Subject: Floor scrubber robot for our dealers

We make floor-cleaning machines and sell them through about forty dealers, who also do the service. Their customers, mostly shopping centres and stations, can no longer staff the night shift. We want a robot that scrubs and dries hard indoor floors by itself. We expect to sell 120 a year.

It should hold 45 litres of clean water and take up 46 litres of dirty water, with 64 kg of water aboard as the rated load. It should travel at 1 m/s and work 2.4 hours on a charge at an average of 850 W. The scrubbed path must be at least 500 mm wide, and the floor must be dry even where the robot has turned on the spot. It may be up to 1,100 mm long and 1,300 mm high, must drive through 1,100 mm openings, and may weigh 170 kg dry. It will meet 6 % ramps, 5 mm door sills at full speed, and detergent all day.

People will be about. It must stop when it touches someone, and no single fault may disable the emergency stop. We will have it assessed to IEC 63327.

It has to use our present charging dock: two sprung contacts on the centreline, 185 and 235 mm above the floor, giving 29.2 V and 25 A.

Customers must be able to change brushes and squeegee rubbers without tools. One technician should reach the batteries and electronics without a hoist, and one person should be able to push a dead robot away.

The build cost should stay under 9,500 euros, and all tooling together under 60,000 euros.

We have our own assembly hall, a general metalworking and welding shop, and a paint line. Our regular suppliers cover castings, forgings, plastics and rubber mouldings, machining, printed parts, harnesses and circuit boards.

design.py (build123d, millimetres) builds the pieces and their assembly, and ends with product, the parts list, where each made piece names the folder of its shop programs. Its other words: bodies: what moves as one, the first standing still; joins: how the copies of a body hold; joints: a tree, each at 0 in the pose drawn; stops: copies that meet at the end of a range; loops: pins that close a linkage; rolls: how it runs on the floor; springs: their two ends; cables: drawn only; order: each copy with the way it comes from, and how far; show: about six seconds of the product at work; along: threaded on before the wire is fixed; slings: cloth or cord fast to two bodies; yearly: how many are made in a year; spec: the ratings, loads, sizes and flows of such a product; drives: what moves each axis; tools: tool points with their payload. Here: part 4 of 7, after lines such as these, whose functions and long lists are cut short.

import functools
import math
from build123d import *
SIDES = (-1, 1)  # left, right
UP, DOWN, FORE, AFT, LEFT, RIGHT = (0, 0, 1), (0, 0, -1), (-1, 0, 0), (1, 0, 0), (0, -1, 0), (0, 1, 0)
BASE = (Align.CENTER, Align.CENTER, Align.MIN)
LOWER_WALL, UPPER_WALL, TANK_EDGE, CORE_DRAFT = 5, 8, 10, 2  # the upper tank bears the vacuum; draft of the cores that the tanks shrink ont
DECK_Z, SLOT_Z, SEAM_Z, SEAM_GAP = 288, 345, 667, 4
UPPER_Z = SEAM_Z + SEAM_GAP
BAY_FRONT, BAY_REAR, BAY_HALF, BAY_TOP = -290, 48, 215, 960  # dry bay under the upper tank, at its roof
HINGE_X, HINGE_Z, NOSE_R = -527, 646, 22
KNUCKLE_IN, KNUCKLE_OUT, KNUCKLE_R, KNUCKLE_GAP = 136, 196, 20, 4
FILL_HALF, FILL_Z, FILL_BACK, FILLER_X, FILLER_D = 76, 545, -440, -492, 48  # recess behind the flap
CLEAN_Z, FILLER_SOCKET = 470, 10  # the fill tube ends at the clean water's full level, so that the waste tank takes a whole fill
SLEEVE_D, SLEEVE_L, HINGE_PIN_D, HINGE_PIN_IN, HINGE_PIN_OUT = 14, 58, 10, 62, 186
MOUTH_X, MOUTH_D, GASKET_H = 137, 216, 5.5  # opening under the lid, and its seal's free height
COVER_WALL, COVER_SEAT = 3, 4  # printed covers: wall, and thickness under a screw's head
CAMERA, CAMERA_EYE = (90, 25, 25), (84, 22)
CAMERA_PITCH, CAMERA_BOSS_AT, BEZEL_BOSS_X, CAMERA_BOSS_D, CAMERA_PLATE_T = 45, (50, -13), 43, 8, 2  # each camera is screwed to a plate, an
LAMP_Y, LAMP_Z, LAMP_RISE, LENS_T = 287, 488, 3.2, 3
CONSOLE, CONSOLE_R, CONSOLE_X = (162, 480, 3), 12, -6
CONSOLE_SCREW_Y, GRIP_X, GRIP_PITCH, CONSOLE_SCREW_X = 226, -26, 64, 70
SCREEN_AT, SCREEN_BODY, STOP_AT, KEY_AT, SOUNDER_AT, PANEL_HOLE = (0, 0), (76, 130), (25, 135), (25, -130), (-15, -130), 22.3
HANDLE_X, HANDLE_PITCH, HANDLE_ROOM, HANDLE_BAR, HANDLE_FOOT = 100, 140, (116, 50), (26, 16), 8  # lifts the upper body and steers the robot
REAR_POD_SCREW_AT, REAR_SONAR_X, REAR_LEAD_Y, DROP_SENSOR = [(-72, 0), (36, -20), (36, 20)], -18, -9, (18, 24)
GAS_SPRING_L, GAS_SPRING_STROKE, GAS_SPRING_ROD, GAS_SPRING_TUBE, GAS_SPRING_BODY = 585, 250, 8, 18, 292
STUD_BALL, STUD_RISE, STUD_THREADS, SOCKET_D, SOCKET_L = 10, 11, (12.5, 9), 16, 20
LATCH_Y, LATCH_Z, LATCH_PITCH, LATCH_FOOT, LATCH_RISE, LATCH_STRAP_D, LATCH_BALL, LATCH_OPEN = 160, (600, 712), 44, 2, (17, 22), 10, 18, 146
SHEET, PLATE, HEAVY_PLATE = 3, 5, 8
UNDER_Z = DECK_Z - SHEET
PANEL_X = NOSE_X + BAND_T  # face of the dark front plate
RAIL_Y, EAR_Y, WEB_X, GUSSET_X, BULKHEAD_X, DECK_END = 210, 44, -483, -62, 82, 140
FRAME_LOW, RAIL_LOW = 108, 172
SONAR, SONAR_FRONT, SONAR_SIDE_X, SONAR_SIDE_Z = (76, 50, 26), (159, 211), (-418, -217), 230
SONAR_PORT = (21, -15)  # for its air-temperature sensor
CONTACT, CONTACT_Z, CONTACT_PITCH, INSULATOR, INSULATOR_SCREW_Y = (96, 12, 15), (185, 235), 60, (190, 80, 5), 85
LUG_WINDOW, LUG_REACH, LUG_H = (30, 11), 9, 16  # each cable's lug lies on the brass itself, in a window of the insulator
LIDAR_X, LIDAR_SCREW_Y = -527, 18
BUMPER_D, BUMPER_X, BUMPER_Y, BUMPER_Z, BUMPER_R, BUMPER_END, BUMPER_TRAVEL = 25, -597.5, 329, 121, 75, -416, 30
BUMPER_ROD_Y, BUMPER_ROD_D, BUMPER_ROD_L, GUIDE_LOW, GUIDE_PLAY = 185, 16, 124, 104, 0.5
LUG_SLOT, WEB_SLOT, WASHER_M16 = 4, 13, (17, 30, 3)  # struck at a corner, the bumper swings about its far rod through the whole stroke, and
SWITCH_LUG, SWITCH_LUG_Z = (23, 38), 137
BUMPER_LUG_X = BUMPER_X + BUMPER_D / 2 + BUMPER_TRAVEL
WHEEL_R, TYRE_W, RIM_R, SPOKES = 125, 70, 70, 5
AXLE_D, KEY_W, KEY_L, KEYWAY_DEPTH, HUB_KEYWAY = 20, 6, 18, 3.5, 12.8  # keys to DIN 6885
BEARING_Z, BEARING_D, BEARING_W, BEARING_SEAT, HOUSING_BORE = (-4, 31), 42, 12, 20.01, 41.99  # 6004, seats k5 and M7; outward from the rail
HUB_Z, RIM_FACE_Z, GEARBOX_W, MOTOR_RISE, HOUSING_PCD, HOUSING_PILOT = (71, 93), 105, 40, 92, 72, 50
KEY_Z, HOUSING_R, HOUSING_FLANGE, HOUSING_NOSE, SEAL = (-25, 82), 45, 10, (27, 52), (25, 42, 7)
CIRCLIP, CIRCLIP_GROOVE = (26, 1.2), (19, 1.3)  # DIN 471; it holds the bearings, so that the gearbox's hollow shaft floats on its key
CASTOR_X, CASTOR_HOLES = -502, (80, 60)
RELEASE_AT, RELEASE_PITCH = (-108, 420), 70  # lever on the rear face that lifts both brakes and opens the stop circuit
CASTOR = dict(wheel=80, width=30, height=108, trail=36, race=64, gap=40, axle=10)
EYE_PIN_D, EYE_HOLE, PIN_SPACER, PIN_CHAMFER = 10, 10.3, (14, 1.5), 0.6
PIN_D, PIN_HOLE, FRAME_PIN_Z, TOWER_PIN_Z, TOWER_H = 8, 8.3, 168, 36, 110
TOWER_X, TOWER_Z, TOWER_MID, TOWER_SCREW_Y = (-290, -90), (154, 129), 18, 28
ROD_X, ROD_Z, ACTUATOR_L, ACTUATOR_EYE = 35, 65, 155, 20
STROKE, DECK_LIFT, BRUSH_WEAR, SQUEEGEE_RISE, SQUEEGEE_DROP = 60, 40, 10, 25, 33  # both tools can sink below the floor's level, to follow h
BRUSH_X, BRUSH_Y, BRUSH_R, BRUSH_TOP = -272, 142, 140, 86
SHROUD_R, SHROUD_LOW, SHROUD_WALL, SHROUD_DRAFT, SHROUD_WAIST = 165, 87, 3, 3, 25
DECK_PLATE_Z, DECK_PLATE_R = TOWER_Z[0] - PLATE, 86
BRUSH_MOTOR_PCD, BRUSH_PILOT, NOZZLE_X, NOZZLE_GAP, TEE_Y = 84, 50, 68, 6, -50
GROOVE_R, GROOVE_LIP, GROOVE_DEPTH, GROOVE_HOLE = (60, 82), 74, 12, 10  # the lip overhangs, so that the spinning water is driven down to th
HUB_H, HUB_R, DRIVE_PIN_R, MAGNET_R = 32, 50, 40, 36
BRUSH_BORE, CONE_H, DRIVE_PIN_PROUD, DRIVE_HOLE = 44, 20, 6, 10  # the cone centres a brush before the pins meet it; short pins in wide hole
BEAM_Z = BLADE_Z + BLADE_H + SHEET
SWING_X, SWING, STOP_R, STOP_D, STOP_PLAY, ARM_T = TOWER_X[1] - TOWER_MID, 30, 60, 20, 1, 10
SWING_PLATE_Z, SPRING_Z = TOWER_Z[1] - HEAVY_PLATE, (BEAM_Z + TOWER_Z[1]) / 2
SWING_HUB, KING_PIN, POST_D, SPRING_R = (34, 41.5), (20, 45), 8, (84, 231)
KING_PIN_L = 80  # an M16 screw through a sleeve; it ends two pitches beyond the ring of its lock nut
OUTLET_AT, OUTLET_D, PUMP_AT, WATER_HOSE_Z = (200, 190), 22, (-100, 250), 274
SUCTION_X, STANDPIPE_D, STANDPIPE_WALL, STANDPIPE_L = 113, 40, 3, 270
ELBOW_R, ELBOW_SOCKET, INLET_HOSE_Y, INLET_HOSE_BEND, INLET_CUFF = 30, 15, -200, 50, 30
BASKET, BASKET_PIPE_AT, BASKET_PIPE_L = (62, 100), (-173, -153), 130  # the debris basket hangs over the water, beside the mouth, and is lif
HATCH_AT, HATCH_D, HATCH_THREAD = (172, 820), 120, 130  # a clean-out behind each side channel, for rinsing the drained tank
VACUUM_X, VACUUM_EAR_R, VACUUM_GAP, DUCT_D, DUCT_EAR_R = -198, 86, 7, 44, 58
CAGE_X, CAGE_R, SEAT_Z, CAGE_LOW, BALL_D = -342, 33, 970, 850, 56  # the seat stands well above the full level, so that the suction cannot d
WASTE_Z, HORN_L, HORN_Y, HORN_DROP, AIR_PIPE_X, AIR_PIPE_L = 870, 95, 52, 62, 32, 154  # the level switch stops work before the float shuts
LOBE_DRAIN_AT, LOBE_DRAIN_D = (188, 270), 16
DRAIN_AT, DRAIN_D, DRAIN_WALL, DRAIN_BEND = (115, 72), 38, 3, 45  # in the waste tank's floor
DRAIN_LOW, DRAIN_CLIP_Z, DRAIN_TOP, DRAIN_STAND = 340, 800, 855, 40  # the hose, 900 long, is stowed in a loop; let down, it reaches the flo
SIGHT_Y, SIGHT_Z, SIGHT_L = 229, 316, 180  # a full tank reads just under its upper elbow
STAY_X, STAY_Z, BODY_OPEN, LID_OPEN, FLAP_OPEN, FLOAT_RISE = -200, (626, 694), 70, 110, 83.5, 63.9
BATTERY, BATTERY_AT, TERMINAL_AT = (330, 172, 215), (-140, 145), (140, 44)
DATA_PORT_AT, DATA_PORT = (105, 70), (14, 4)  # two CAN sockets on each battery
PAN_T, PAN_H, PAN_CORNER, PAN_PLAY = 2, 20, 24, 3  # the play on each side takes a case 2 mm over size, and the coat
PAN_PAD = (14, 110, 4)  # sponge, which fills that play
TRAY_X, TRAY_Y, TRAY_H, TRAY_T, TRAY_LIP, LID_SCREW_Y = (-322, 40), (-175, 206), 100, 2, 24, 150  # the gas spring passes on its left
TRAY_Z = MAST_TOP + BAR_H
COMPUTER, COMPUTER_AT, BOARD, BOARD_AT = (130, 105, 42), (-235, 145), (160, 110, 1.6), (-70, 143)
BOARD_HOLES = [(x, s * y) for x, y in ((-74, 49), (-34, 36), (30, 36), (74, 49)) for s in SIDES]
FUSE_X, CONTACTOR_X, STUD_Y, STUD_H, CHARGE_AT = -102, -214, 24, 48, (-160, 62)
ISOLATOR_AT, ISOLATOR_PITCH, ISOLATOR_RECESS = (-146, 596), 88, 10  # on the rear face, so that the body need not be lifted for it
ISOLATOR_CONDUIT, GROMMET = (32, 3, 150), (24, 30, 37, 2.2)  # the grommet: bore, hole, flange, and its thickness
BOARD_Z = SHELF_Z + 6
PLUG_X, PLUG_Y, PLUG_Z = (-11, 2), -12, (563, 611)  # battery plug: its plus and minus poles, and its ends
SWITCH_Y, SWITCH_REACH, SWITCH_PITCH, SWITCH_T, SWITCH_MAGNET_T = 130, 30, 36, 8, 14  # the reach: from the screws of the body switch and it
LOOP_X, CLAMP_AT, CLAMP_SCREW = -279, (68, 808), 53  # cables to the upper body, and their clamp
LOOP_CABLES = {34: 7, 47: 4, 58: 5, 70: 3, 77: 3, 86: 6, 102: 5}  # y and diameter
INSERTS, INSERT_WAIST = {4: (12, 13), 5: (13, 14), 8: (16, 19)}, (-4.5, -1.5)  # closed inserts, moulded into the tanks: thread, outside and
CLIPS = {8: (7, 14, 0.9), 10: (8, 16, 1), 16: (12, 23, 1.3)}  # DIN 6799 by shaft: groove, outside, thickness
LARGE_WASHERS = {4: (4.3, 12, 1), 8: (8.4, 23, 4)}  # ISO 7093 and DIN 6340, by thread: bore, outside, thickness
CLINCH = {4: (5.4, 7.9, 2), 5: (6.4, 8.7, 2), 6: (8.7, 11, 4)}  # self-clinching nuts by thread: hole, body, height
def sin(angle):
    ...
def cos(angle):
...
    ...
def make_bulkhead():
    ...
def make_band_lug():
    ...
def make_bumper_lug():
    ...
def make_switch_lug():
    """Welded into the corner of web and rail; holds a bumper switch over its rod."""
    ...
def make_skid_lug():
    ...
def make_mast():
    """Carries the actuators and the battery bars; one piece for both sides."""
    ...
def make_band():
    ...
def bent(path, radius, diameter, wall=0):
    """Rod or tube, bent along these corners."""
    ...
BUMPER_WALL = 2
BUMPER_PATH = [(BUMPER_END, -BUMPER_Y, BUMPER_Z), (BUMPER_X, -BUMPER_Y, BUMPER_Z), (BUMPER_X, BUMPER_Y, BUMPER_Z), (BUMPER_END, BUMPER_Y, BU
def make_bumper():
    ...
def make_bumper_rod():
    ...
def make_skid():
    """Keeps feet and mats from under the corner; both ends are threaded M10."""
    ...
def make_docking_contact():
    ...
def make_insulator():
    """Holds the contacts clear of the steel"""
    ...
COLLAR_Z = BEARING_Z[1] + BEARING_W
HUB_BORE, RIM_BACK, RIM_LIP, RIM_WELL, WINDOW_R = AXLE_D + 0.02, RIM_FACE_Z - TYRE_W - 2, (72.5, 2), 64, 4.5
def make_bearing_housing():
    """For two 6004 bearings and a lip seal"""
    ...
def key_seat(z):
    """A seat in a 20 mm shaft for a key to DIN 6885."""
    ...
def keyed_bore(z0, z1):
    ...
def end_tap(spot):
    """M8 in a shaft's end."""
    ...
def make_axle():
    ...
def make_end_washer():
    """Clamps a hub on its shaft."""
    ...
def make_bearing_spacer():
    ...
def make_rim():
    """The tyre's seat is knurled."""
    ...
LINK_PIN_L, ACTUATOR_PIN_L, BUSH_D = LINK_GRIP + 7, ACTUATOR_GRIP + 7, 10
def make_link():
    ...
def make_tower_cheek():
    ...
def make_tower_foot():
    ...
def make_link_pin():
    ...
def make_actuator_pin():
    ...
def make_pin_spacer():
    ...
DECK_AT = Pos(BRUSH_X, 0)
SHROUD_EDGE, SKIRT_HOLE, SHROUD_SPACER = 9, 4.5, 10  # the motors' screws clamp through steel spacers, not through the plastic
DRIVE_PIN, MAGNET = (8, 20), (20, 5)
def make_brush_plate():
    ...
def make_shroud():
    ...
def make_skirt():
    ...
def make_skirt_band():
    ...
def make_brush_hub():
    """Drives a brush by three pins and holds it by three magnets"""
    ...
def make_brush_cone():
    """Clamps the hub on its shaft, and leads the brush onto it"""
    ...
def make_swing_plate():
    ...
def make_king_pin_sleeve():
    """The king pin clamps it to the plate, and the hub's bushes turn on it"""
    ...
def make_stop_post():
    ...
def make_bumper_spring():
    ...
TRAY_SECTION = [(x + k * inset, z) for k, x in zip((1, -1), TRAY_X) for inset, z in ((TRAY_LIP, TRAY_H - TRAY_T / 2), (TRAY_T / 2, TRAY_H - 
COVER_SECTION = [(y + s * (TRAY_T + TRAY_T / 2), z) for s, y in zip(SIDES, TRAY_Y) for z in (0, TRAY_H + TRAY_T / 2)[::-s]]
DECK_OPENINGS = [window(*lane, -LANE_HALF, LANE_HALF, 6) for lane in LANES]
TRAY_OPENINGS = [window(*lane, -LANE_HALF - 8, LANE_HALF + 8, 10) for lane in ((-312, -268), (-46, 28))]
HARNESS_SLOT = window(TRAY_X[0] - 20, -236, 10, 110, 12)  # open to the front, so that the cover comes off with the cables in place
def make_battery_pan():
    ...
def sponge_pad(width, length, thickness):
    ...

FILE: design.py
def make_bar_pad():
    return sponge_pad(*BAR_PAD)


def make_pan_pad():
    return sponge_pad(*PAN_PAD)


def make_tray():
    with BuildPart() as tray:
        add(side_prism(folded(TRAY_SECTION, TRAY_T, TRAY_T), *TRAY_Y))
        add(peg(Pos(0, 0, -TRAY_Z) * TRAY_GROMMET, GROMMET[1], -TRAY_T, 0), mode=Mode.SUBTRACT)
        with BuildSketch():
            add(TRAY_OPENINGS)
        extrude(amount=TRAY_T, mode=Mode.SUBTRACT)
        for spots, diameter in ((UNIT_SCREWS, 4.5), (TRAY_SCREWS, 6.6), (STANDOFFS, 4.2)):
            add([peg(Pos(spot.position.X, spot.position.Y), diameter, 0, TRAY_T) for spot in spots], mode=Mode.SUBTRACT)
        add([peg(Pos(nut.position.X, nut.position.Y), CLINCH[4][0], TRAY_H - TRAY_T, TRAY_H) for nut in COVER_NUTS], mode=Mode.SUBTRACT)
    return tray.part


def make_tray_cover():
    with BuildPart() as cover:
        extrude(Plane.YZ.offset(TRAY_X[0]) * folded(COVER_SECTION, TRAY_T, TRAY_T), TRAY_X[1] - TRAY_X[0], dir=AFT)
        with BuildSketch(Plane.XY.offset(TRAY_H)):
            add(HARNESS_SLOT)
            with Locations(*[(nut.position.X, nut.position.Y) for nut in COVER_NUTS]):
                Circle(2.25)
        extrude(amount=TRAY_T, mode=Mode.SUBTRACT)
        with BuildSketch(Plane.XZ):  # vents
            with Locations((sum(TRAY_X) / 2, TRAY_H / 2)), GridLocations(24, 1, 12, 1):
                SlotOverall(50, 6, rotation=90)
        extrude(amount=TRAY_Y[1] + 8, both=True, mode=Mode.SUBTRACT)
    return cover.part


def make_controller_board():
    with BuildPart() as board:
        with BuildSketch():
            Rectangle(*BOARD[:2])
            holes(3.2, *BOARD_HOLES)
        extrude(amount=BOARD[2])
    return board.part


# ---------------------------------------------------------------- Standard parts
BUTTON_HEADS = {4: (7.6, 2.2, 2.5), 5: (9.5, 2.75, 3), 8: (14, 4.4, 5)}  # across, high, key
CAP_HEADS = {3: (5.5, 3, 2.5), 5: (8.5, 5, 4), 6: (10, 6, 5), 8: (13, 8, 6), 16: (24, 16, 14)}


def hexagon(flats, z0, z1, spot=Pos()):
    with BuildPart() as prism:
        with BuildSketch(Plane(spot * Pos(0, 0, z0))):
            RegularPolygon(flats / 2, 6, major_radius=False)
        extrude(amount=z1 - z0)
    return prism.part


def unit(*solids, less=()):
    """A bought piece, from the plain solids of its outside."""
    with BuildPart() as piece:
        add(list(solids))
        if less:
            add(list(less), mode=Mode.SUBTRACT)
    return piece.part


def disc(diameter, z0, z1, x=0, y=0):
    return peg(Pos(x, y), diameter, z0, z1)


def pad(length, width, radius, z0, z1, x=0, y=0):
    """A box with round corners, or with round ends if the radius is None."""
    with BuildPart() as box:
        with BuildSketch(Plane.XY.offset(z0)), Locations((x, y)):
            RectangleRounded(length, width, radius) if radius else SlotOverall(length, width)
        extrude(amount=z1 - z0)
    return box.part


def make_button_screw(d, length):
    across, high, key = BUTTON_HEADS[d]
    with BuildPart() as screw:
        with BuildSketch(Plane.XZ):
            with BuildLine():
                Polyline((0.3 * across, high), (0, high), (0, -length), (d / 2, -length), (d / 2, 0), (across / 2, 0), (across / 2, 0.15 * high))
                ThreePointArc((across / 2, 0.15 * high), (0.42 * across, 0.65 * high), (0.3 * across, high))
            make_face()
        revolve()
        add(hexagon(key, 0.4 * high, high), mode=Mode.SUBTRACT)
    return screw.part


def make_cap_screw(d, length):
    across, high, key = CAP_HEADS[d]
    return unit(disc(d, -length, 0), disc(across, 0, high), less=[hexagon(key, 0.45 * high, high)])


def make_hex_bolt(length):
    return unit(disc(8, -length, 0), hexagon(13, 0, 5.3))


def make_tapping_screw(d, length):
    head, high = 0.945 * d, 0.83 * d
    return unit(revolved([(0, -length), (0.1 * d, -length), (d / 2, 0.8 * d - length), (d / 2, 0), (head, 0), (head, 0.58 * high), (0.63 * d, high), (0, high)]),
                less=[Rot(0, 0, turn) * block(-d / 2, d / 2, -0.4, 0.4, high / 2, high) for turn in (0, 90)])


def make_set_screw(d, length):
    return unit(revolved([(0, -length), (0.4 * d, -length), (d / 2, 0.1 * d - length), (d / 2, 0), (0, 0)]), less=[hexagon(d / 2, -0.6 * d, 0)])


def make_thumb_screw(length):
    return unit(disc(5, -length, 0), revolved([(0, 0), (9.5, 0), (10, 0.5), (10, 3.5), (9.5, 4), (0, 4)]))


def make_nut(d, flats, height):
    return unit(hexagon(flats, 0, height), less=[disc(d, 0, height)])


def make_lock_nut(d, flats, height, overall):
    return unit(hexagon(flats, 0, height), revolved([(0, height), (0.47 * flats, height), (0.4 * flats, overall), (0, overall)]), less=[disc(d, 0, overall)])


def make_ring(bore, outside, height):
    return tube(outside, (outside - bore) / 2, height)


def make_clip(shaft):
    groove, outside, thickness = CLIPS[shaft]
    return unit(disc(outside, 0, thickness), less=[disc(groove, 0, thickness), block(0, outside, -0.42 * groove, 0.42 * groove, 0, thickness)])


def make_circlip():
    outside, thickness = CIRCLIP
    return unit(disc(outside, 0, thickness), less=[disc(CIRCLIP_GROOVE[0], 0, thickness), block(0, outside, -1, 1, 0, thickness)])


def make_o_ring(bore, cord):
    return unit(Solid.make_torus((bore + cord) / 2, cord / 2))


def make_cable_lug():
    return unit(disc(9, 0, 1), block(0, LUG_REACH, -2.5, 2.5, 0, 1), disc(6, 0, LUG_H, LUG_REACH), less=[disc(4.3, 0, 1)])


def make_insert(d):
    return unit(insert_body(d), less=[disc(d, 2.5 - INSERTS[d][1], 0)])


def make_clinch_nut(d):
    shank, body, height = CLINCH[d]
    return unit(disc(shank, -0.9, 0), disc(body, 0, height), less=[disc(d, -1, height)])


def make_dowel(d, length):
    return unit(revolved([(0, 0), (0.4 * d, 0), (d / 2, 0.1 * d), (d / 2, length - 0.1 * d), (0.4 * d, length), (0, length)]))


def make_grooved_pin(d, length):
    """Its grooves raise three ridges."""
    return unit(make_dowel(d, length), *[Rot(0, 0, 120 * k) * block(0, d / 2 + 0.04, -0.3, 0.3, 0.1 * d, length - 0.1 * d) for k in range(3)])


def make_key():
    return pad(KEY_L, KEY_W, None, 0, KEY_W)


def make_bush(bore, outside, length, flange, rim):
    return unit(disc(outside, rim - length, 0), disc(flange, 0, rim), less=[disc(bore + 0.06, -length, rim)])


def make_weld_stud():
    return unit(disc(7.5, 0, 1), disc(6, 1, 25))


def make_star_knob():
    return unit(disc(14, 0, 11), disc(32, 11, 21), less=[disc(6, 0, 15), *[disc(12, 10, 22, 19 * cos(60 * k), 19 * sin(60 * k)) for k in range(6)]])


def make_tube_plug():
    return unit(disc(BUMPER_D - 2 * BUMPER_WALL + 0.8, -14, 0), revolved([(0, 0), (BUMPER_D / 2, 0), (BUMPER_D / 2, 4), (0, 4)], [0, 0, 3, 0]))


def make_stud_pad(across, high):
    return unit(disc(5, -8, 0), disc(across, 0, high))


def make_body_switch(thickness):
    """The switch, or its magnet; two screws point each at the seam."""
    return unit(pad(SWITCH_REACH + 6, SWITCH_PITCH + 14, 3, 0, thickness, SWITCH_REACH / 2 - 5), less=[disc(d, z, thickness, 0, s * SWITCH_PITCH / 2) for s in SIDES for d, z in ((4.5, 0), (8.2, COVER_SEAT))])


def make_grommet():
    bore, hole, flange, rim = GROMMET
    return unit(disc(flange, 0, rim), disc(hole, -TRAY_T, 0), disc(flange, -TRAY_T - rim, -TRAY_T), less=[disc(bore, -TRAY_T - rim, rim)])


def make_ball_stud(thread_length):
    return unit(disc(6, -thread_length, 0), hexagon(8, 0, 4), disc(5.4, 0, STUD_RISE), Pos(0, 0, STUD_RISE) * Solid.make_sphere(STUD_BALL / 2))


def ball_socket():
    """About its ball, with its shank along x."""
    cup = revolved([(0, -3), (SOCKET_D / 2, -3), (SOCKET_D / 2, 7), (0, 7)], [0, 0, 1.5])
    return unit(cup, peg(place((0, 0, 0), AFT), STUD_BALL, 6.4, SOCKET_L), less=[Solid.make_sphere(STUD_BALL / 2 + 0.1)])


def make_gas_spring_tube():
    axis = place((SOCKET_L, 0, 0), AFT)
    can = revolved([(0, 0), (GAS_SPRING_TUBE / 2, 0), (GAS_SPRING_TUBE / 2, GAS_SPRING_BODY), (0, GAS_SPRING_BODY)], [0, 3.6, 1.8])
    return unit(ball_socket(), axis * can, less=[peg(axis, GAS_SPRING_ROD + 0.2, 6, GAS_SPRING_BODY)])


def make_gas_spring_rod():
    return unit(ball_socket(), peg(place((0, 0, 0), AFT), GAS_SPRING_ROD, SOCKET_L, GAS_SPRING_L - GAS_SPRING_STROKE - SOCKET_L - 8))


def latch_foot():
    return unit(pad(20, LATCH_PITCH + 14, 5, 0, LATCH_FOOT), less=[disc(5.5, 0, LATCH_FOOT, 0, s * LATCH_PITCH / 2) for s in SIDES])


def make_latch_bracket():
    ear = cornered((-8, 0, 0), (8, 0, 0), (8, LATCH_RISE[1] + 7, 7), (-8, LATCH_RISE[1] + 7, 7))
    return unit(latch_foot(), *[side_prism(ear, s * 6.2, s * 8.2) for s in SIDES], peg(place((0, 0, LATCH_RISE[1]), RIGHT), 5, -9, 9))


def make_latch_strap():
    """As it is stretched, with its ball drawn into the keeper's cup."""
    reach = (LATCH_SEAT - LATCH_PIVOT).length
    return unit(peg(place((0, 0, 0), AFT), 16, -6, 6), disc(LATCH_STRAP_D, 0, reach + 32), Pos(0, 0, reach - 0.5) * Solid.make_sphere(LATCH_BALL / 2), peg(place((0, 0, reach + 32), AFT), 12, -24, 24),
                less=[peg(place((0, 0, 0), AFT), 5.2, -7, 7)])


def make_latch_keeper():
    rise, half = LATCH_RISE[0], LATCH_STRAP_D / 2 + 0.3
    return unit(latch_foot(), block(-10, -4, -11, 11, 0, rise + 12), less=[Pos(0, 0, rise) * Solid.make_sphere(LATCH_BALL / 2), block(-11, 0, -half, half, rise - 8, rise + 12)])


def make_edge_trim(opening, thickness, *less):
    """A rubber channel on the edge of an opening in sheet."""
    frame = lambda by, z0, z1: Solid.extrude(Pos(0, 0, z0) * grown(opening, by), (0, 0, z1 - z0))
    return unit(frame(4, thickness, thickness + 1.5), frame(0, 0, thickness), frame(2, -1.5, 0), less=[frame(-1.5, -2, thickness + 2), *less])


def make_console_seal():
    """Sticks to the console's edge; its lip presses on the tank."""
    return unit(pad(CONSOLE[0] + 6, CONSOLE[1] + 6, CONSOLE_R + 3, -0.6, CONSOLE[2]), less=[pad(*CONSOLE[:2], CONSOLE_R, -1, CONSOLE[2])])


def make_cable_clamp():
    ways = [peg(CLAMP.inverse() * Pos(LOOP_X, y, CLAMP_AT[1]), d, -9, 9) for y, d in LOOP_CABLES.items()]
    return unit(pad(2 * CLAMP_SCREW + 14, 14, None, 0, COVER_SEAT), pad(88, 14, 2, 0, 25), less=[*ways, *[disc(5.5, 0, COVER_SEAT, s * CLAMP_SCREW) for s in SIDES]])


# ---------------------------------------------------------------- Bought units: running gear and drives
def castor_axle(size):
    return place((size["trail"], 0, size["wheel"] / 2 - size["height"]), RIGHT)


def make_castor_plate():
    return unit(pad(100, 85, 7.5, -3, 0), disc(56, -7.5, -3), disc(12, -16, -7), disc(18, -18.5, -15.7), less=[peg(CASTOR_AT.inverse() * bolt, 9, -4, 1) for bolt in CASTOR_BOLTS])


def make_support_stem():
    return unit(disc(8, 0, 15), hexagon(13, -3, 0), disc(30, -7.5, -3), disc(12, -16, -7), disc(18, -18, -15.7))


def make_castor_fork(size):
    axle, half, crown = castor_axle(size), size["gap"] / 2, -13
    with BuildPart() as fork:
        with BuildSketch(Plane.XZ):
            add(belt([((-size["race"] / 2 + 4, crown - 4), 4), ((axle.position.X, axle.position.Z), 1.3 * size["axle"]), ((size["race"] / 2 - 4, crown - 4), 4)]))
        extrude(amount=half + 2.5, both=True)
        add(block(-99, 99, -half, half, -199, crown - 2.5), mode=Mode.SUBTRACT)
        add([disc(size["race"], crown, -7.7), peg(axle, size["axle"], -half, half), *[hexagon(1.6 * size["axle"], s * (half + 2), s * (half + 2.5 + 0.6 * size["axle"]), axle) for s in SIDES]])
        add(disc(12.2, -16, 0), mode=Mode.SUBTRACT)
    return fork.part


def make_castor_wheel(size):
    r, w, hub, bore = size["wheel"] / 2, size["width"] / 2, size["gap"] / 2 - 0.2, size["axle"] / 2 + 0.1
    half = [(bore, hub, 0), (bore + 5, hub, 0), (bore + 5, 0.5 * w, 0), (0.66 * r, 0.5 * w, 0), (0.72 * r, w, 0), (r, w, 0.55 * w)]
    corners = [*[(x, -z, k) for x, z, k in half], *half[::-1]]
    return unit(castor_axle(size) * revolved([c[:2] for c in corners], [c[2] for c in corners]))


def make_tyre():
    back, face, bore = RIM_BACK, RIM_BACK + TYRE_W, RIM_R - 2  # stretched onto the rim
    return unit(revolved([(bore, back), (WHEEL_R, back), (WHEEL_R, face - 2), (RIM_R + 32, face - 2), (RIM_R + 29, face), (bore, face)], [0, 13, 13]))


def make_wheel_motor():
    back = -PLATE - GEARBOX_W
    gearbox = Solid.extrude(Pos(0, 0, back) * belt([((0, 0), 47), ((MOTOR_RISE, 0), 47)]), (0, 0, GEARBOX_W))
    return unit(gearbox, disc(90, back - 72, back, MOTOR_RISE), disc(82, back - 104, back, MOTOR_RISE), less=[disc(34.2, back, 0), *[peg(hole, 8, -PLATE - 14, 0) for hole in HOUSING_HOLES]])


def make_wheel_motor_output():
    return unit(disc(34, GEARBOX_BACK, -PLATE - 2), less=keyed_bore(GEARBOX_BACK, 0))


def make_brush_motor():
    foot = TOWER_Z[0]
    return unit(revolved([(0, DECK_PLATE_Z), (BRUSH_PILOT / 2, DECK_PLATE_Z), (BRUSH_PILOT / 2, foot), (55, foot), (55, foot + 46), (50, foot + 48), (50, foot + 102), (44, foot + 110), (0, foot + 110)]),
                less=[disc(25.2, 0, foot + 36), *[peg(hole, 6, foot, foot + 15) for hole in BRUSH_MOTOR_HOLES]])


def make_brush_shaft():
    return unit(disc(AXLE_D, BRUSH_TOP + 1, BRUSH_TOP + HUB_H), disc(25, BRUSH_TOP + HUB_H, TOWER_Z[0] + 35.8), less=[key_seat(BRUSH_KEY_Z), *end_tap(place((0, 0, BRUSH_TOP + 1), DOWN))])


def make_brush():
    root = BRUSH_TOP - 20
    tufts = [Pos(r * cos(360 * k / n), r * sin(360 * k / n), DECK_LIFT) * Solid.make_cone(10, 6, root - DECK_LIFT + 1) for r, n in ((BRUSH_R - 10, 36), (BRUSH_R - 32, 28), (BRUSH_R - 54, 20)) for k in range(n)]
    floor, hole_r = BRUSH_TOP - GROOVE_DEPTH, GROOVE_R[1] - GROOVE_HOLE / 2 + 0.5
    groove = [(GROOVE_LIP, BRUSH_TOP), (GROOVE_LIP, BRUSH_TOP - 2), (GROOVE_R[1], floor), (GROOVE_R[0] + 2, floor), (GROOVE_R[0], BRUSH_TOP)]
    plate = revolved([(BRUSH_BORE / 2, root), (BRUSH_R - 2, root), (BRUSH_R - 2, BRUSH_TOP - 4), (BRUSH_R - 6, BRUSH_TOP), *groove, (BRUSH_BORE / 2, BRUSH_TOP)])
    drains = [disc(GROOVE_HOLE, root, floor + 2, hole_r * cos(36 * k + 9), hole_r * sin(36 * k + 9)) for k in range(10)]  # between the tufts
    return unit(plate, *tufts, less=[disc(2 * HUB_R, BRUSH_TOP - 2, BRUSH_TOP), *[peg(spot, DRIVE_HOLE, root + 6, BRUSH_TOP) for spot in DRIVE_PIN_AT], *drains])


def make_brush_keeper():
    return unit(disc(2 * HUB_R, BRUSH_TOP - 2, BRUSH_TOP), less=[disc(BRUSH_BORE, 0, BRUSH_TOP), *[peg(spot, DRIVE_HOLE, 0, BRUSH_TOP) for spot in DRIVE_PIN_AT]])


def make_actuator():
    eye = place((0, 0, 0), RIGHT)
    return unit(peg(eye, ACTUATOR_EYE, -ACTUATOR_EYE / 2, ACTUATOR_EYE / 2), block(-10, 10, -10, 10, 0, 14), pad(82, 44, None, 14, 44, -19), disc(33, 44, ACTUATOR_L - 15), disc(34, 44, 102, -38),
                less=[peg(eye, EYE_HOLE, -20, 20), disc(20.2, 60, ACTUATOR_L), disc(26.2, 50, 60 + STROKE)])


def make_actuator_rod():
    return unit(disc(ACTUATOR_EYE, -96, 10), disc(26, 50 - ACTUATOR_L, 60 - ACTUATOR_L), less=[peg(place((0, 0, 0), RIGHT), EYE_HOLE, -20, 20)])


# ---------------------------------------------------------------- Bought units: sensors and controls
def make_sonar():
    with BuildPart() as sonar:
        add([pad(*SONAR[:2], None, 2.5 - SONAR[2], 0), pad(SONAR[0] + 1, SONAR[1] + 1, None, -SHEET, 0), pad(SONAR[0] + 3, SONAR[1] + 3, None, -SHEET - 2, -SHEET),  # seat and retaining lip
             pad(SONAR[0] + 8, SONAR[1] + 8, None, 0, 2.5)])
        with BuildSketch(Plane.XY.offset(2.5)):
            SlotOverall(SONAR[0] - 4, SONAR[1] - 4)
        extrude(amount=-13, taper=22, mode=Mode.SUBTRACT)
        add([Pos(s * 14, 0) * revolved([(0, -11), (11, -11), (11, -5), (9, -5), (8, -7), (0, -7)]) for s in SIDES])
        add(disc(8, -14, 2.5, *SONAR_PORT), mode=Mode.SUBTRACT)
    return sonar.part


def make_lidar():
    ribs = [Rot(0, 0, 90 * k) * side_prism(outline([(0, 0), (29, 0), (25, 48), (0, 48)]), -2, 2) for k in range(4)]
    return unit(revolved([(0, 0), (28, 0), (28, 12), (26.5, 13), (23, 46), (21, 50), (0, 50)]), *ribs, less=[disc(3, 0, 6, 0, s * LIDAR_SCREW_Y) for s in SIDES])


def make_camera():
    return unit(pad(*CAMERA[:2], None, -CAMERA[2], 0), pad(*CAMERA_EYE, None, 0, COVER_WALL - 0.4),
                less=[*[disc(13, COVER_WALL - 1.4, COVER_WALL, x) for x in (-26, 0, 26)], *[peg(tap, 3, -CAMERA[2], 5 - CAMERA[2]) for tap in CAMERA_TAPS]])


def make_lamp_strip():
    return pad(12, 100, 1, LAMP_RISE - 2.2, LAMP_RISE - 0.4, 0, -8)


def make_proximity_switch():
    return unit(disc(12, 0, 45), hexagon(17, 0, 4, Pos(0, 0, SWITCH_LUG_Z + PLATE - BUMPER_SENSOR_Z)))


def make_drop_sensor():
    hole, length = DROP_SENSOR
    return unit(disc(hole + 5, 0, 2.5), disc(hole + 1, -COVER_WALL, 0), disc(hole + 3, -COVER_WALL - 2, -COVER_WALL), disc(hole - 2, -length, 0), less=[disc(12, 1.5, 2.5)])


def make_sounder():
    return unit(disc(22, -28, 0), disc(29.5, 0, 9), less=[disc(2.5, 6, 9, 7 * cos(60 * k), 7 * sin(60 * k)) for k in range(6)])

def make_level_switch():
    return unit(disc(22.6, -UPPER_WALL, 0), disc(24, -UPPER_WALL - 2, -UPPER_WALL), disc(19, -14, 0), disc(10, -24, -14), disc(28, 0, 3), hexagon(19, 3, 10))


def make_screen():
    return unit(pad(*SCREEN_BODY, 3, -20, 0), pad(SCREEN_BODY[0] + 18, SCREEN_BODY[1] + 18, 6, 0, 4), less=[pad(SCREEN_BODY[0] - 6, SCREEN_BODY[1] - 10, 1, 3.5, 4)])


def make_stop_button():
    return unit(disc(22, -45, 0), disc(29.5, 0, 11), disc(18, 11, 22), revolved([(0, 22), (20, 22), (20, 32), (0, 36)], [0, 1, 4]))


def make_key_switch():
    return unit(disc(22, -45, 0), disc(29.5, 0, 9), less=[block(-1, 1, -4, 4, 0, 9)])


def make_grip():
    side = cornered((-42, 0, 0), (-22, 0, 0), (-20, 8, 4), (20, 8, 4), (22, 0, 0), (42, 0, 0), (39, 14, 6), (-39, 14, 6))
    return unit(side_prism(side, -8, 8), less=[disc(d, z, 30, s * GRIP_PITCH / 2) for s in SIDES for d, z in ((4.5, 0), (8.2, 6))])


def make_handle():
    inner, outer, room, top = HANDLE_ROOM[0] / 2, HANDLE_PITCH - HANDLE_ROOM[0] / 2, HANDLE_ROOM[1], HANDLE_ROOM[1] + HANDLE_BAR[1]
    with BuildPart() as handle:
        with BuildSketch(Plane.XZ):
            add(cornered((-outer, 0, 0), (-inner, 0, 0), (-inner, room, 14), (inner, room, 14), (inner, 0, 0), (outer, 0, 0), (outer, top, 34), (-outer, top, 34)))
        extrude(amount=HANDLE_BAR[0] / 2, both=True)
        fillet(handle.edges().filter_by(Plane.XZ).filter_by_position(Axis.Z, 1, top + 1), 4)
        add([disc(d, z, top, s * HANDLE_PITCH / 2) for s in SIDES for d, z in ((9, 0), (14, HANDLE_FOOT))], mode=Mode.SUBTRACT)
    return handle.part


def make_release_lever():
    """Folded down: the brakes are on."""
    return unit(pad(RELEASE_PITCH + 16, 36, 5, 0, COVER_SEAT), pad(50, 24, 4, 0, 26), block(-80, 10, 11, 17, 12, 24), peg(place((-80, 14, 18), FORE), 18, -30, 10),
                less=[disc(5.5, 0, COVER_SEAT, s * RELEASE_PITCH / 2) for s in SIDES])


def make_release_switch():
    """A cam on the lever's shaft forces both contacts open before the brakes begin to lift."""
    return pad(40, 16, 2, COVER_SEAT, 26, 0, -20)


def make_isolator():
    """Its gasket seals round the conduit, whose cables end on studs in its back."""
    return unit(pad(24, ISOLATOR_PITCH + 16, 6, 0, COVER_SEAT), pad(68, 68, 8, 0, 40), disc(46, 40, 45), pad(46, 12, 4, 45, 60),
                less=[disc(ISOLATOR_CONDUIT[0] + 8, 0, ISOLATOR_RECESS), *[disc(5.5, 0, COVER_SEAT, 0, s * ISOLATOR_PITCH / 2) for s in SIDES]])


def make_camera_hub():
    return unit(pad(108, 40, 4, 0, 3), pad(80, 40, 3, 3, 24), less=[disc(4.5, 0, 3, s * 48) for s in SIDES])


def make_battery():
    with BuildPart() as battery:
        Box(*BATTERY, align=BASE)
        fillet(battery.edges().filter_by(Axis.Z), 8)
        fillet(battery.faces().sort_by(Axis.Z)[0].edges(), 3)
        add([disc(18, BATTERY[2], BATTERY[2] + 16, s * TERMINAL_AT[0], TERMINAL_AT[1]) for s in SIDES])
        add([disc(DATA_PORT[0], BATTERY[2], BATTERY[2] + DATA_PORT[1], s * DATA_PORT_AT[0], DATA_PORT_AT[1]) for s in SIDES])
        add([disc(8, BATTERY[2] + 4, BATTERY[2] + 16, s * TERMINAL_AT[0], TERMINAL_AT[1]) for s in SIDES], mode=Mode.SUBTRACT)
    return battery.part


def make_terminal_fuse():
    return unit(disc(8, -10, 0), pad(32, 24, 3, 0, 20))


def make_control_fuse():
    return unit(disc(14, -7, 20), less=[disc(8, -7, 0)])


def make_battery_plug():
    return unit(pad(27, 14, 3, *PLUG_Z, sum(PLUG_X) / 2, PLUG_Y), less=[disc(9, *PLUG_Z, x, PLUG_Y) for x in PLUG_X])


def make_finned_box(size, pitch):
    """A driver or the computer, screwed from below."""
    fins = [block(-size[0], size[0], y - 2.5, y + 2.5, size[2] - 8, size[2]) for y in range(-40, 41, 10)]
    return unit(pad(*size[:2], 3, 0, size[2]), less=[*fins, *[disc(4, 0, 8, s * pitch) for s in SIDES]])


def make_stud_block(body):
    """Fuse holder, charge guard or contactor: a base with two studs, and its body between them."""
    return unit(pad(40, 2 * STUD_Y + 24, 5, 0, 22), body, *[disc(8, 22, STUD_H, 0, s * STUD_Y) for s in SIDES], less=[disc(4, 0, 8, 0, s * STUD_Y) for s in SIDES])


# ---------------------------------------------------------------- Bought units: water and air
def make_vacuum_motor():
    horn = VACUUM.inverse() * MUFFLER
    ears = [VACUUM.inverse() * spot for spot in VACUUM_INSERTS]
    return unit(revolved([(DUCT_D / 2 + 1, VACUUM_GAP), (72.5, VACUUM_GAP), (72.5, 84), (48, 92), (48, 150), (38, 165), (0, 165), (0, 20), (DUCT_D / 2 + 1, 20)], [0, 4, 6]), peg(horn, 38, 10 - HORN_L, 15),
                *[ear * solid for ear in ears for solid in (pad(36, 20, None, 0, 8, -8), block(-22, -8, -6, 6, 4, 20))], less=[peg(horn, 33, -40, 15), *[peg(ear, 6, 0, 8) for ear in ears]])


def make_muffler():
    return unit(revolved([(19, 0), (32, 0), (32, 110), (20, 110), (20, 124), (16, 124), (16, 15), (19, 15)], [0, 5, 5]))


def make_lid_gasket():
    """Grips the edge of the tank's mouth; the vacuum draws the lid down on its bulb."""
    frame = lambda by, z0, z1: peg(Pos(), MOUTH_D + 2 * by, z0, z1)
    return unit(frame(9, 0, GASKET_H), frame(0, -UPPER_WALL, 0), frame(2, -UPPER_WALL - 2, -UPPER_WALL), less=[frame(-2.5, -20, 20)])


def make_float():
    return unit(Solid.make_sphere(BALL_D / 2))


def mesh_cup(bore, diameter, length):
    """A cup with a rubber collar at z 0; the mesh in its four windows is left out"""
    windows = [Rot(0, 0, turn) * block(-diameter, diameter, -0.3 * diameter, 0.3 * diameter, 14, length - 6) for turn in (45, 135)]
    return unit(disc(diameter, 0, length), less=[disc(bore, 0, 10), disc(diameter - 4, 10, length - 2), *windows])


def make_float_screen():
    return mesh_cup(2 * CAGE_R - 0.6, 2 * CAGE_R + 5, SEAT_Z - CAGE_LOW + 5)


def make_debris_basket():
    """Closed on the side that faces the float."""
    diameter, length = BASKET
    return unit(mesh_cup(STANDPIPE_D - 0.6, *BASKET), curved(diameter / 2 - 2, 2, 180, 10, length - 2))


def make_inlet_hose():
    """Carries the dirty water from the standpipe to the front of the tank, from where it rinses the floor on its way to the drain."""
    (x, y, z), (end, pipe_y, run_z) = point(ELBOW, ELBOW_R + 1, 0, ELBOW_R), point(BASKET_PIPE, 0, 0, 0)
    path = [(x, y, z), (x, INLET_HOSE_Y, z), (BAY_REAR - 8, INLET_HOSE_Y, run_z), (end + 100, INLET_HOSE_Y, run_z), (end + 30, pipe_y, run_z), (end, pipe_y, run_z)]
    return unit(bent(path, INLET_HOSE_BEND, STANDPIPE_D, STANDPIPE_WALL), BASKET_PIPE * Pos(0, 0, -5) * tube(STANDPIPE_D - 2 * STANDPIPE_WALL + 0.6, 2, INLET_CUFF))


def make_knuckle_fill():
    """Poured round the sleeve, which holds it; it swells against the walls and up to the floor, so that no waste water stands in a knuckle."""
    with BuildPart() as fill:
        add(KNUCKLES[0].inverse() * swollen(upper_core, TANK_EDGE - UPPER_WALL))
        Box(3 * KNUCKLE_R, KNUCKLE_OUT - KNUCKLE_IN + 10, 2 * (UPPER_Z + UPPER_WALL - HINGE_Z) - 1, mode=Mode.INTERSECT)
        add(peg(place((0, 0, 0), RIGHT), SLEEVE_D, -SLEEVE_L, SLEEVE_L), mode=Mode.SUBTRACT)
    return fill.part


def make_inlet_elbow():
    """Turns the dirty water aside, into the inlet hose."""
    return bent([(0, 0, -ELBOW_SOCKET), (0, 0, ELBOW_R), (ELBOW_R + ELBOW_SOCKET, 0, ELBOW_R)], ELBOW_R, STANDPIPE_D + 6, 3.3)


def make_hatch_neck():
    return unit(disc(HATCH_D - 0.5, -UPPER_WALL, 0), disc(HATCH_THREAD + 8, 0, 3), disc(HATCH_THREAD, 3, 20), less=[disc(HATCH_D - 10, -UPPER_WALL, 20)])


def make_hatch_cap():
    return unit(disc(HATCH_THREAD + 10, 5, 25), pad(100, 10, 4, 25, 36), less=[disc(HATCH_THREAD, 5, 20)])


def make_drain_outlet():
    """Flush with the inside of the floor."""
    barb = DRAIN_D - 2 * DRAIN_WALL + 0.6
    return unit(disc(DRAIN_D, -UPPER_WALL, 0), disc(DRAIN_D + 12, 0, 3), disc(barb, 3, 30), less=[disc(barb - 4.6, -UPPER_WALL, 30)])


def make_drain_hose():
    (x, y), stowed = DRAIN_AT, point(DRAIN_CLIP, 0, 0, DRAIN_STAND)[0]
    path = [*[tuple((DRAIN * Pos(0, 0, z)).position) for z in (3, 40)], (x, y, DRAIN_LOW), (stowed, y, DRAIN_LOW), (stowed, y, DRAIN_TOP)]
    return unit(bent(path, DRAIN_BEND, DRAIN_D, DRAIN_WALL), peg(Pos(path[-1]), DRAIN_D + 6, -8, 10))


def make_hose_clip():
    jaws = folded([(-DRAIN_D / 2 - 0.5, DRAIN_STAND + 8), (-DRAIN_D / 2 - 0.5, 0.5), (DRAIN_D / 2 + 0.5, 0.5), (DRAIN_D / 2 + 0.5, DRAIN_STAND + 8)], 1, 4)
    return unit(Solid.extrude(Plane.YZ.offset(-8) * jaws, (16, 0, 0)), less=[disc(5.5, 0, 1)])


def make_sight_tube():
    return unit(bent([(0, 0, -8), (0, 0, 16), (-SIGHT_L, 0, 16), (-SIGHT_L, 0, -8)], 10, 12, 1.5), *[Pos(x, 0) * make_ring(11, 20, 4) for x in (0, -SIGHT_L)])


def make_lobe_drain():
    return unit(disc(LOBE_DRAIN_D, -LOWER_WALL, 0), disc(26, 0, 3), less=[hexagon(6, -1, 3)])


def make_filler_neck():
    """Its socket takes 40 mm polyethylene pipe up to a shoulder."""
    radius = STANDPIPE_D / 2
    socket = revolved([(0, -FILLER_SOCKET), (radius + 1, -FILLER_SOCKET), (radius, 1 - FILLER_SOCKET), (radius, 0), (0, 0)])
    return unit(disc(FILLER_D, -FILLER_SOCKET, 0), disc(64, 0, 3), disc(56, 3, 22), less=[socket, disc(STANDPIPE_D - 2 * STANDPIPE_WALL, 0, 3), disc(FILLER_D - 6, 3, 22)])


def make_filler_cap():
    return unit(disc(66, 6, 26), pad(54, 8, 3, 26, 36), less=[disc(56, 6, 22), disc(2, 0, 36, 0, 14)])


def make_tank_outlet():
    """G3/4"""
    return unit(disc(OUTLET_D, -LOWER_WALL, 0), disc(34, 0, 3), disc(26.4, 3, 16), less=[disc(12, -LOWER_WALL, 16)])


def make_tank_tap():
    """Hangs on the outlet by its union nut, so that it goes on with strainer and valve without being turned."""
    line = OUTLET.inverse() * VALVE_LINE[0]
    drop = line.position.Z
    return unit(hexagon(32, 5, 20), disc(OUTLET_D, 20, drop + 11), peg(line, 28, -70, 0), peg(line * place((0, 0, -34), RIGHT), 10, 0, 24), line * block(-5, 5, 22, 26, -54, -14),
                less=[disc(26.4, 5, 16), disc(12, 0, drop), peg(line, 12, -72, 0), peg(line, 21, -13, 0)])


def make_strainer():
    return unit(disc(21, -12, 0), disc(30, 0, 52), peg(place((0, 0, 22), FORE), 38, 8, 72), less=[disc(12, -12, 52), disc(21, 39, 52)])


def make_solenoid_valve():
    return unit(disc(21, -12, 0), disc(28, 0, 40), disc(9, 40, 58), block(-14, 14, 8, 40, 6, 34), less=[disc(6, -12, 58)])


def make_pump():
    outlet = Pos(0, WATER_HOSE_Z - PUMP_AT[1])
    return unit(pad(44, 60, 6, SHEET, 63), peg(place((0, 0, 33), AFT), 52, 20, 110), block(20, 100, -42, 20, 0, SHEET), block(20, 100, -10, 10, 0, 12), disc(9, 63, 79), peg(outlet, 9, -14, 4),
                less=[disc(6, 30, 79), peg(outlet, 6, -14, 20), *[disc(5.5, 0, SHEET, *hole) for hole in PUMP_HOLES]])


BARB_Z, BARB_L = 14, 18


def make_nozzle():
    barb, tip = place((0, 0, BARB_Z), AFT), BRUSH_TOP + NOZZLE_GAP - TOWER_Z[0]
    return unit(disc(6, tip, 0), disc(10, -PLATE, 0), hexagon(12, 0, BARB_Z + 6), peg(barb, 9, 0, BARB_L), less=[disc(3, tip, BARB_Z), peg(barb, 5, -1.5, BARB_L)])


def make_tee():
    barb = place((0, 0, BARB_Z), AFT)
    return unit(disc(5, -PLATE, 0), disc(14, 0, BARB_Z + 8), disc(9, BARB_Z, BARB_Z + BARB_L), peg(barb, 9, -BARB_L, BARB_L), less=[disc(6, BARB_Z, 40), peg(barb, 5, -BARB_L, BARB_L)])


def make_stay():
    """As long as the way between its screws when the body is open."""
    arms = [Vector(STAY_X - HINGE_X, z - HINGE_Z) for z in STAY_Z]
    taut, bight = (arms[1].rotate(Axis.Z, BODY_OPEN) - arms[0]).length, (STAY_Z[1] - STAY_Z[0]) / 2
    back, (low, y) = STAY_X + (taut - math.pi * bight) / 2 + bight, [spot.position.Y - 2 for spot in STAY_INSERTS]
    path = [(STAY_X + 5, low, STAY_Z[0]), (back, y, STAY_Z[0]), (back, y, STAY_Z[1]), (STAY_X + 5, y, STAY_Z[1])]
    return unit(bent(path, bight - 0.5, 3.6), *[peg(spot, 14, 0, 4) for spot in STAY_INSERTS], less=[peg(spot, 5.5, 0, 4) for spot in STAY_INSERTS])


# ---------------------------------------------------------------- Assembly
FRONT_PANEL = place((PANEL_X, 0, 0), AFT, RIGHT)
BUMPER_PLUGS = [place(BUMPER_PATH[k], AFT) for k in (0, -1)]
CONSOLE_UNITS = [DASH_TOP * Pos(*spot) for spot in (SCREEN_AT, STOP_AT, KEY_AT, SOUNDER_AT)]
PANEL_NUTS = behind(CONSOLE_UNITS[1:], CONSOLE[2])
TANK_WASHERS, CONSOLE_WASHERS = lifted(TANK_INSERTS, SHEET), lifted(CONSOLE_INSERTS, CONSOLE[2])
TANK_SCREWS, SHORT_M4 = lifted(TANK_WASHERS, LARGE_WASHERS[8][2]), [*lifted(BEZEL_INSERTS, COVER_WALL), *lifted(HUB_INSERTS, 3), *lifted(CONSOLE_WASHERS, LARGE_WASHERS[4][2])]
TANK_M5 = lifted(COUPLER_INSERTS + STAY_INSERTS + CLAMP_INSERTS + RELEASE_INSERTS + ISOLATOR_INSERTS, COVER_SEAT) + lifted(SPRING_BRACKET_INSERTS, SHEET)
COVER_M4, LAMP_SCREWS = lifted([*BROW_INSERTS, *POD_INSERTS], COVER_SEAT), lifted(LAMP_INSERTS, LAMP_SAG + LAMP_RISE + LENS_T)
FLOAT_Z, CAGE_PIN = CAGE_LOW + 8 + BALL_D / 2, place((CAGE_X, -32.5, CAGE_LOW + 6), RIGHT)
BEAM_AT, END_SCREWS = Pos(0, 0, BEAM_Z), lifted(AXLE_ENDS + BRUSH_ENDS, PLATE)
KING_PINS = [SWING_AT * place((0, 0, SWING_PLATE_Z - KING_PIN[1]), DOWN), ROLL_AT * Pos(0, 0, KING_PIN[1])]
KING_PIN_NUTS = [TOWERS[1] * Pos(TOWER_MID, 0), *behind([ROLL_AT], HEAVY_PLATE)]
CAMERA_PLATES = lifted(CAMERAS, -CAMERA[2] - CAMERA_PLATE_T)
CAMERA_SCREWS = behind([plate * tap for plate in CAMERA_PLATES for tap in CAMERA_TAPS], 0)
PLATE_SCREWS = behind([plate * boss for n, plate in enumerate(CAMERA_PLATES) for boss in (CAMERA_BOSSES if n else BEZEL_BOSSES)], 0)
SWING_SPRING_AT = SWING_AT * place((SPRING_R[0] + POST_D / 2, 0, SPRING_Z), AFT)
BOARD_SCREWS = lifted(STANDOFFS, BOARD_Z + BOARD[2] - TRAY_Z)

if __name__ == "__main__":
    ring = functools.cache(make_ring)
    button, cap, insert, clip, clinch = map(functools.cache, (make_button_screw, make_cap_screw, make_insert, make_clip, make_clinch_nut))

    def copies(piece, spots):
        return [spot * piece for spot in spots]

    assembly = Compound(children=[
        Pos(0, 0, UNDER_Z) * make_frame_deck(),  # Frame deck-1
        FRONT_PANEL * make_front_plate(),  # Front plate-1
        *copies(make_rail(), lengthwise(RAIL_Y, PLATE)),  # Rail
        *copies(make_front_ear(), lengthwise(EAR_Y, SHEET)),  # Front ear
        *copies(make_rear_ear(), lengthwise(EAR_Y, SHEET)),  # Rear ear
        Pos(CASTOR_X, 0, FRAME_LOW) * make_castor_seat(),  # Castor seat-1
        *copies(make_web(), crosswise(WEB_X, SHEET)),  # Web
        *copies(make_gusset(), crosswise(GUSSET_X, SHEET)),  # Gusset
        crosswise(BULKHEAD_X, SHEET)[1] * make_bulkhead(),  # Bulkhead-1
        *copies(make_band_lug(), BAND_LUGS),  # Band lug
        *copies(make_bumper_lug(), crosswise(BUMPER_LUG_X, PLATE)),  # Bumper lug
        *copies(make_switch_lug(), SWITCH_LUGS),  # Switch lug
        *copies(make_skid_lug(), SKID_LUGS),  # Skid lug
        *copies(make_mast(), MASTS),  # Mast
        *copies(make_battery_pan(), lifted(BATTERIES, -PAN_T)),  # Battery pan
        *copies(clinch(5), FRAME_NUTS),  # Frame nut
        Pos(0, 0, UNDER_Z) * make_edge_trim(DECK_OPENINGS[0], SHEET),  # Front deck trim-1
        Pos(0, 0, UNDER_Z) * make_edge_trim(DECK_OPENINGS[2], SHEET),  # Rear deck trim-1

        Pos() * make_band(),  # Band-1
        *copies(button(5, 8), BAND_SCREWS),  # Band screw
        *copies(make_sonar(), SONARS),  # Sonar
        Pos(LIDAR_X, 0, DECK_Z) * make_lidar(),  # Lidar-1
        *copies(cap(3, 8), LIDAR_SCREWS),  # Lidar screw
        INSULATOR_AT * make_insulator(),  # Insulator-1
        *copies(tube(4, 0, 15), lifted(INSULATOR_NUTS, -INSULATOR[2] - SHEET)),  # Insulator stud
        *copies(make_lock_nut(4, 7, 3.2, 5), INSULATOR_NUTS),  # Insulator nut
        *copies(make_docking_contact(), CONTACTS),  # Docking contact
        *copies(button(4, 12), CONTACT_SCREWS),  # Contact screw
        *copies(make_cable_lug(), CONTACT_LUGS),  # Cable lug
        *copies(ring(4.3, 9, 0.5), lifted(CONTACT_LUGS, 1)),  # Lug washer
        *copies(button(4, 8), lifted(CONTACT_LUGS, 1.5)),  # Lug screw
        Pos() * make_bumper(),  # Bumper-1
        *copies(make_bumper_rod(), BUMPER_RODS),  # Bumper rod
        *copies(make_tube_plug(), BUMPER_PLUGS),  # Bumper plug
        *copies(clip(BUMPER_ROD_D), BUMPER_CLIPS),  # Bumper clip
        *copies(make_bumper_spring(), BUMPER_SPRINGS),  # Bumper spring
        *copies(ring(*WASHER_M16), lifted(BUMPER_SPRINGS, BUMPER_SPRING["fitted_length"])),  # Bumper washer
        *copies(make_proximity_switch(), BUMPER_SENSORS),  # Bumper switch
        *copies(make_skid(), SKIDS),  # Skid
        *copies(make_nut(10, 16, 8.4), SKID_NUTS),  # Skid nut

        CASTOR_AT * make_castor_plate(),  # Castor plate-1
        CASTOR_AT * make_castor_fork(CASTOR),  # Castor fork-1
        CASTOR_AT * make_castor_wheel(CASTOR),  # Castor wheel-1
        *copies(make_hex_bolt(12), CASTOR_BOLTS),  # Castor bolt
        *copies(make_wheel_motor(), WHEELS),  # Wheel gearmotor
        *copies(make_wheel_motor_output(), WHEELS),  # Wheel gearmotor output
        *copies(make_bearing_housing(), WHEELS),  # Bearing housing
        *copies(cap(8, 25), HOUSING_SCREWS),  # Housing screw
        *copies(ring(AXLE_D, 27, BEARING_W), BEARINGS),  # Bearing inner ring
        *copies(ring(27.2, BEARING_D, BEARING_W), BEARINGS),  # Bearing outer ring
        *copies(make_bearing_spacer(), lifted(WHEELS, BEARING_Z[0] + BEARING_W)),  # Bearing spacer
        *copies(ring(*SEAL), lifted(WHEELS, COLLAR_Z + 1)),  # Axle seal
        *copies(make_axle(), WHEELS),  # Axle
        *copies(make_circlip(), lifted(WHEELS, BEARING_Z[0] - CIRCLIP[1])),  # Axle circlip
        *copies(make_key(), WHEEL_KEYS + BRUSH_KEYS),  # Key
        *copies(make_rim(), WHEELS),  # Rim
        *copies(make_tyre(), WHEELS),  # Tyre
        *copies(make_end_washer(), AXLE_ENDS),  # End washer
        *copies(button(8, 20), END_SCREWS),  # End screw

        *copies(make_link(), LINKS),  # Link
        *copies(make_bush(PIN_D, BUSH_D, 5.5, 15, 1), LINK_BUSHES),  # Link bush

        *copies(make_link_pin(), lifted(LINK_PINS, -LINK_PIN_L / 2)),  # Link pin
        *copies(clip(8), LINK_CLIPS),  # Link clip
        *copies(make_tower_foot(), TOWERS),  # Tower foot
        *copies(make_tower_cheek(), [tower * side for tower in TOWERS for side in lengthwise(EAR_Y, SHEET)]),  # Tower cheek
        *copies(make_hex_bolt(20), TOWER_SCREWS[0]),  # Deck bolt
        *copies(make_hex_bolt(25), TOWER_SCREWS[1]),  # Squeegee bolt
        *copies(make_lock_nut(8, 13, 6.8, 9.2), TOWER_NUTS),  # Tower nut
        *copies(make_actuator(), ACTUATORS),  # Lift actuator
        *copies(make_actuator_rod(), ACTUATOR_RODS),  # Lift actuator rod
        *copies(make_actuator_pin(), lifted(ACTUATOR_PINS, -ACTUATOR_PIN_L / 2)),  # Actuator pin
        *copies(clip(EYE_PIN_D), ACTUATOR_CLIPS),  # Actuator clip
        *copies(make_pin_spacer(), PIN_SPACERS),  # Pin spacer

        DECK_AT * Pos(0, 0, DECK_PLATE_Z) * make_brush_plate(),  # Brush plate-1
        DECK_AT * make_shroud(),  # Shroud-1
        *copies(make_skirt(), SKIRTS),  # Skirt
        *copies(make_skirt_band(), SKIRTS),  # Skirt band
        *copies(button(4, 16), SKIRT_SCREWS),  # Skirt screw
        *copies(make_lock_nut(4, 7, 3.2, 5), SKIRT_NUTS),  # Skirt nut
        *copies(make_brush_motor(), BRUSHES),  # Brush gearmotor
        *copies(make_brush_shaft(), BRUSHES),  # Brush gearmotor shaft
        *copies(ring(6.4, SHROUD_SPACER, SHROUD_WALL), lifted(BRUSH_MOTOR_SCREWS, -SHROUD_WALL)),  # Shroud spacer
        *copies(ring(6.4, 18, 1.6), BRUSH_MOTOR_SCREWS),  # Brush motor washer
        *copies(cap(6, 20), lifted(BRUSH_MOTOR_SCREWS, 1.6)),  # Brush motor screw
        *copies(make_brush_hub(), lifted(BRUSHES, BRUSH_TOP)),  # Brush hub
        *copies(make_brush_cone(), BRUSH_ENDS),  # Brush cone
        *copies(make_grooved_pin(*DRIVE_PIN), DRIVE_PINS),  # Drive pin
        *copies(tube(MAGNET[0], 0, MAGNET[1]), MAGNETS),  # Hub magnet
        *copies(make_brush(), BRUSHES),  # Brush
        *copies(make_brush_keeper(), BRUSHES),  # Brush steel disc
        *copies(make_nozzle(), NOZZLES),  # Nozzle
        TEE * make_tee(),  # Hose tee-1

        SWING_AT * Pos(0, 0, SWING_PLATE_Z) * make_swing_plate(),  # Swing plate-1
        SWING_AT * Pos(STOP_R, 0, BEAM_Z) * make_stop_post(),  # Stop post-1
        *copies(cap(16, KING_PIN_L), lifted(KING_PINS, WASHER_M16[2])),  # King pin
        *copies(ring(*WASHER_M16), KING_PINS),  # King pin washer
        *copies(make_king_pin_sleeve(), lifted(KING_PINS, -KING_PIN[1])),  # King pin sleeve
        *copies(make_lock_nut(16, 24, 14.8, 19.6), KING_PIN_NUTS),  # King pin nut
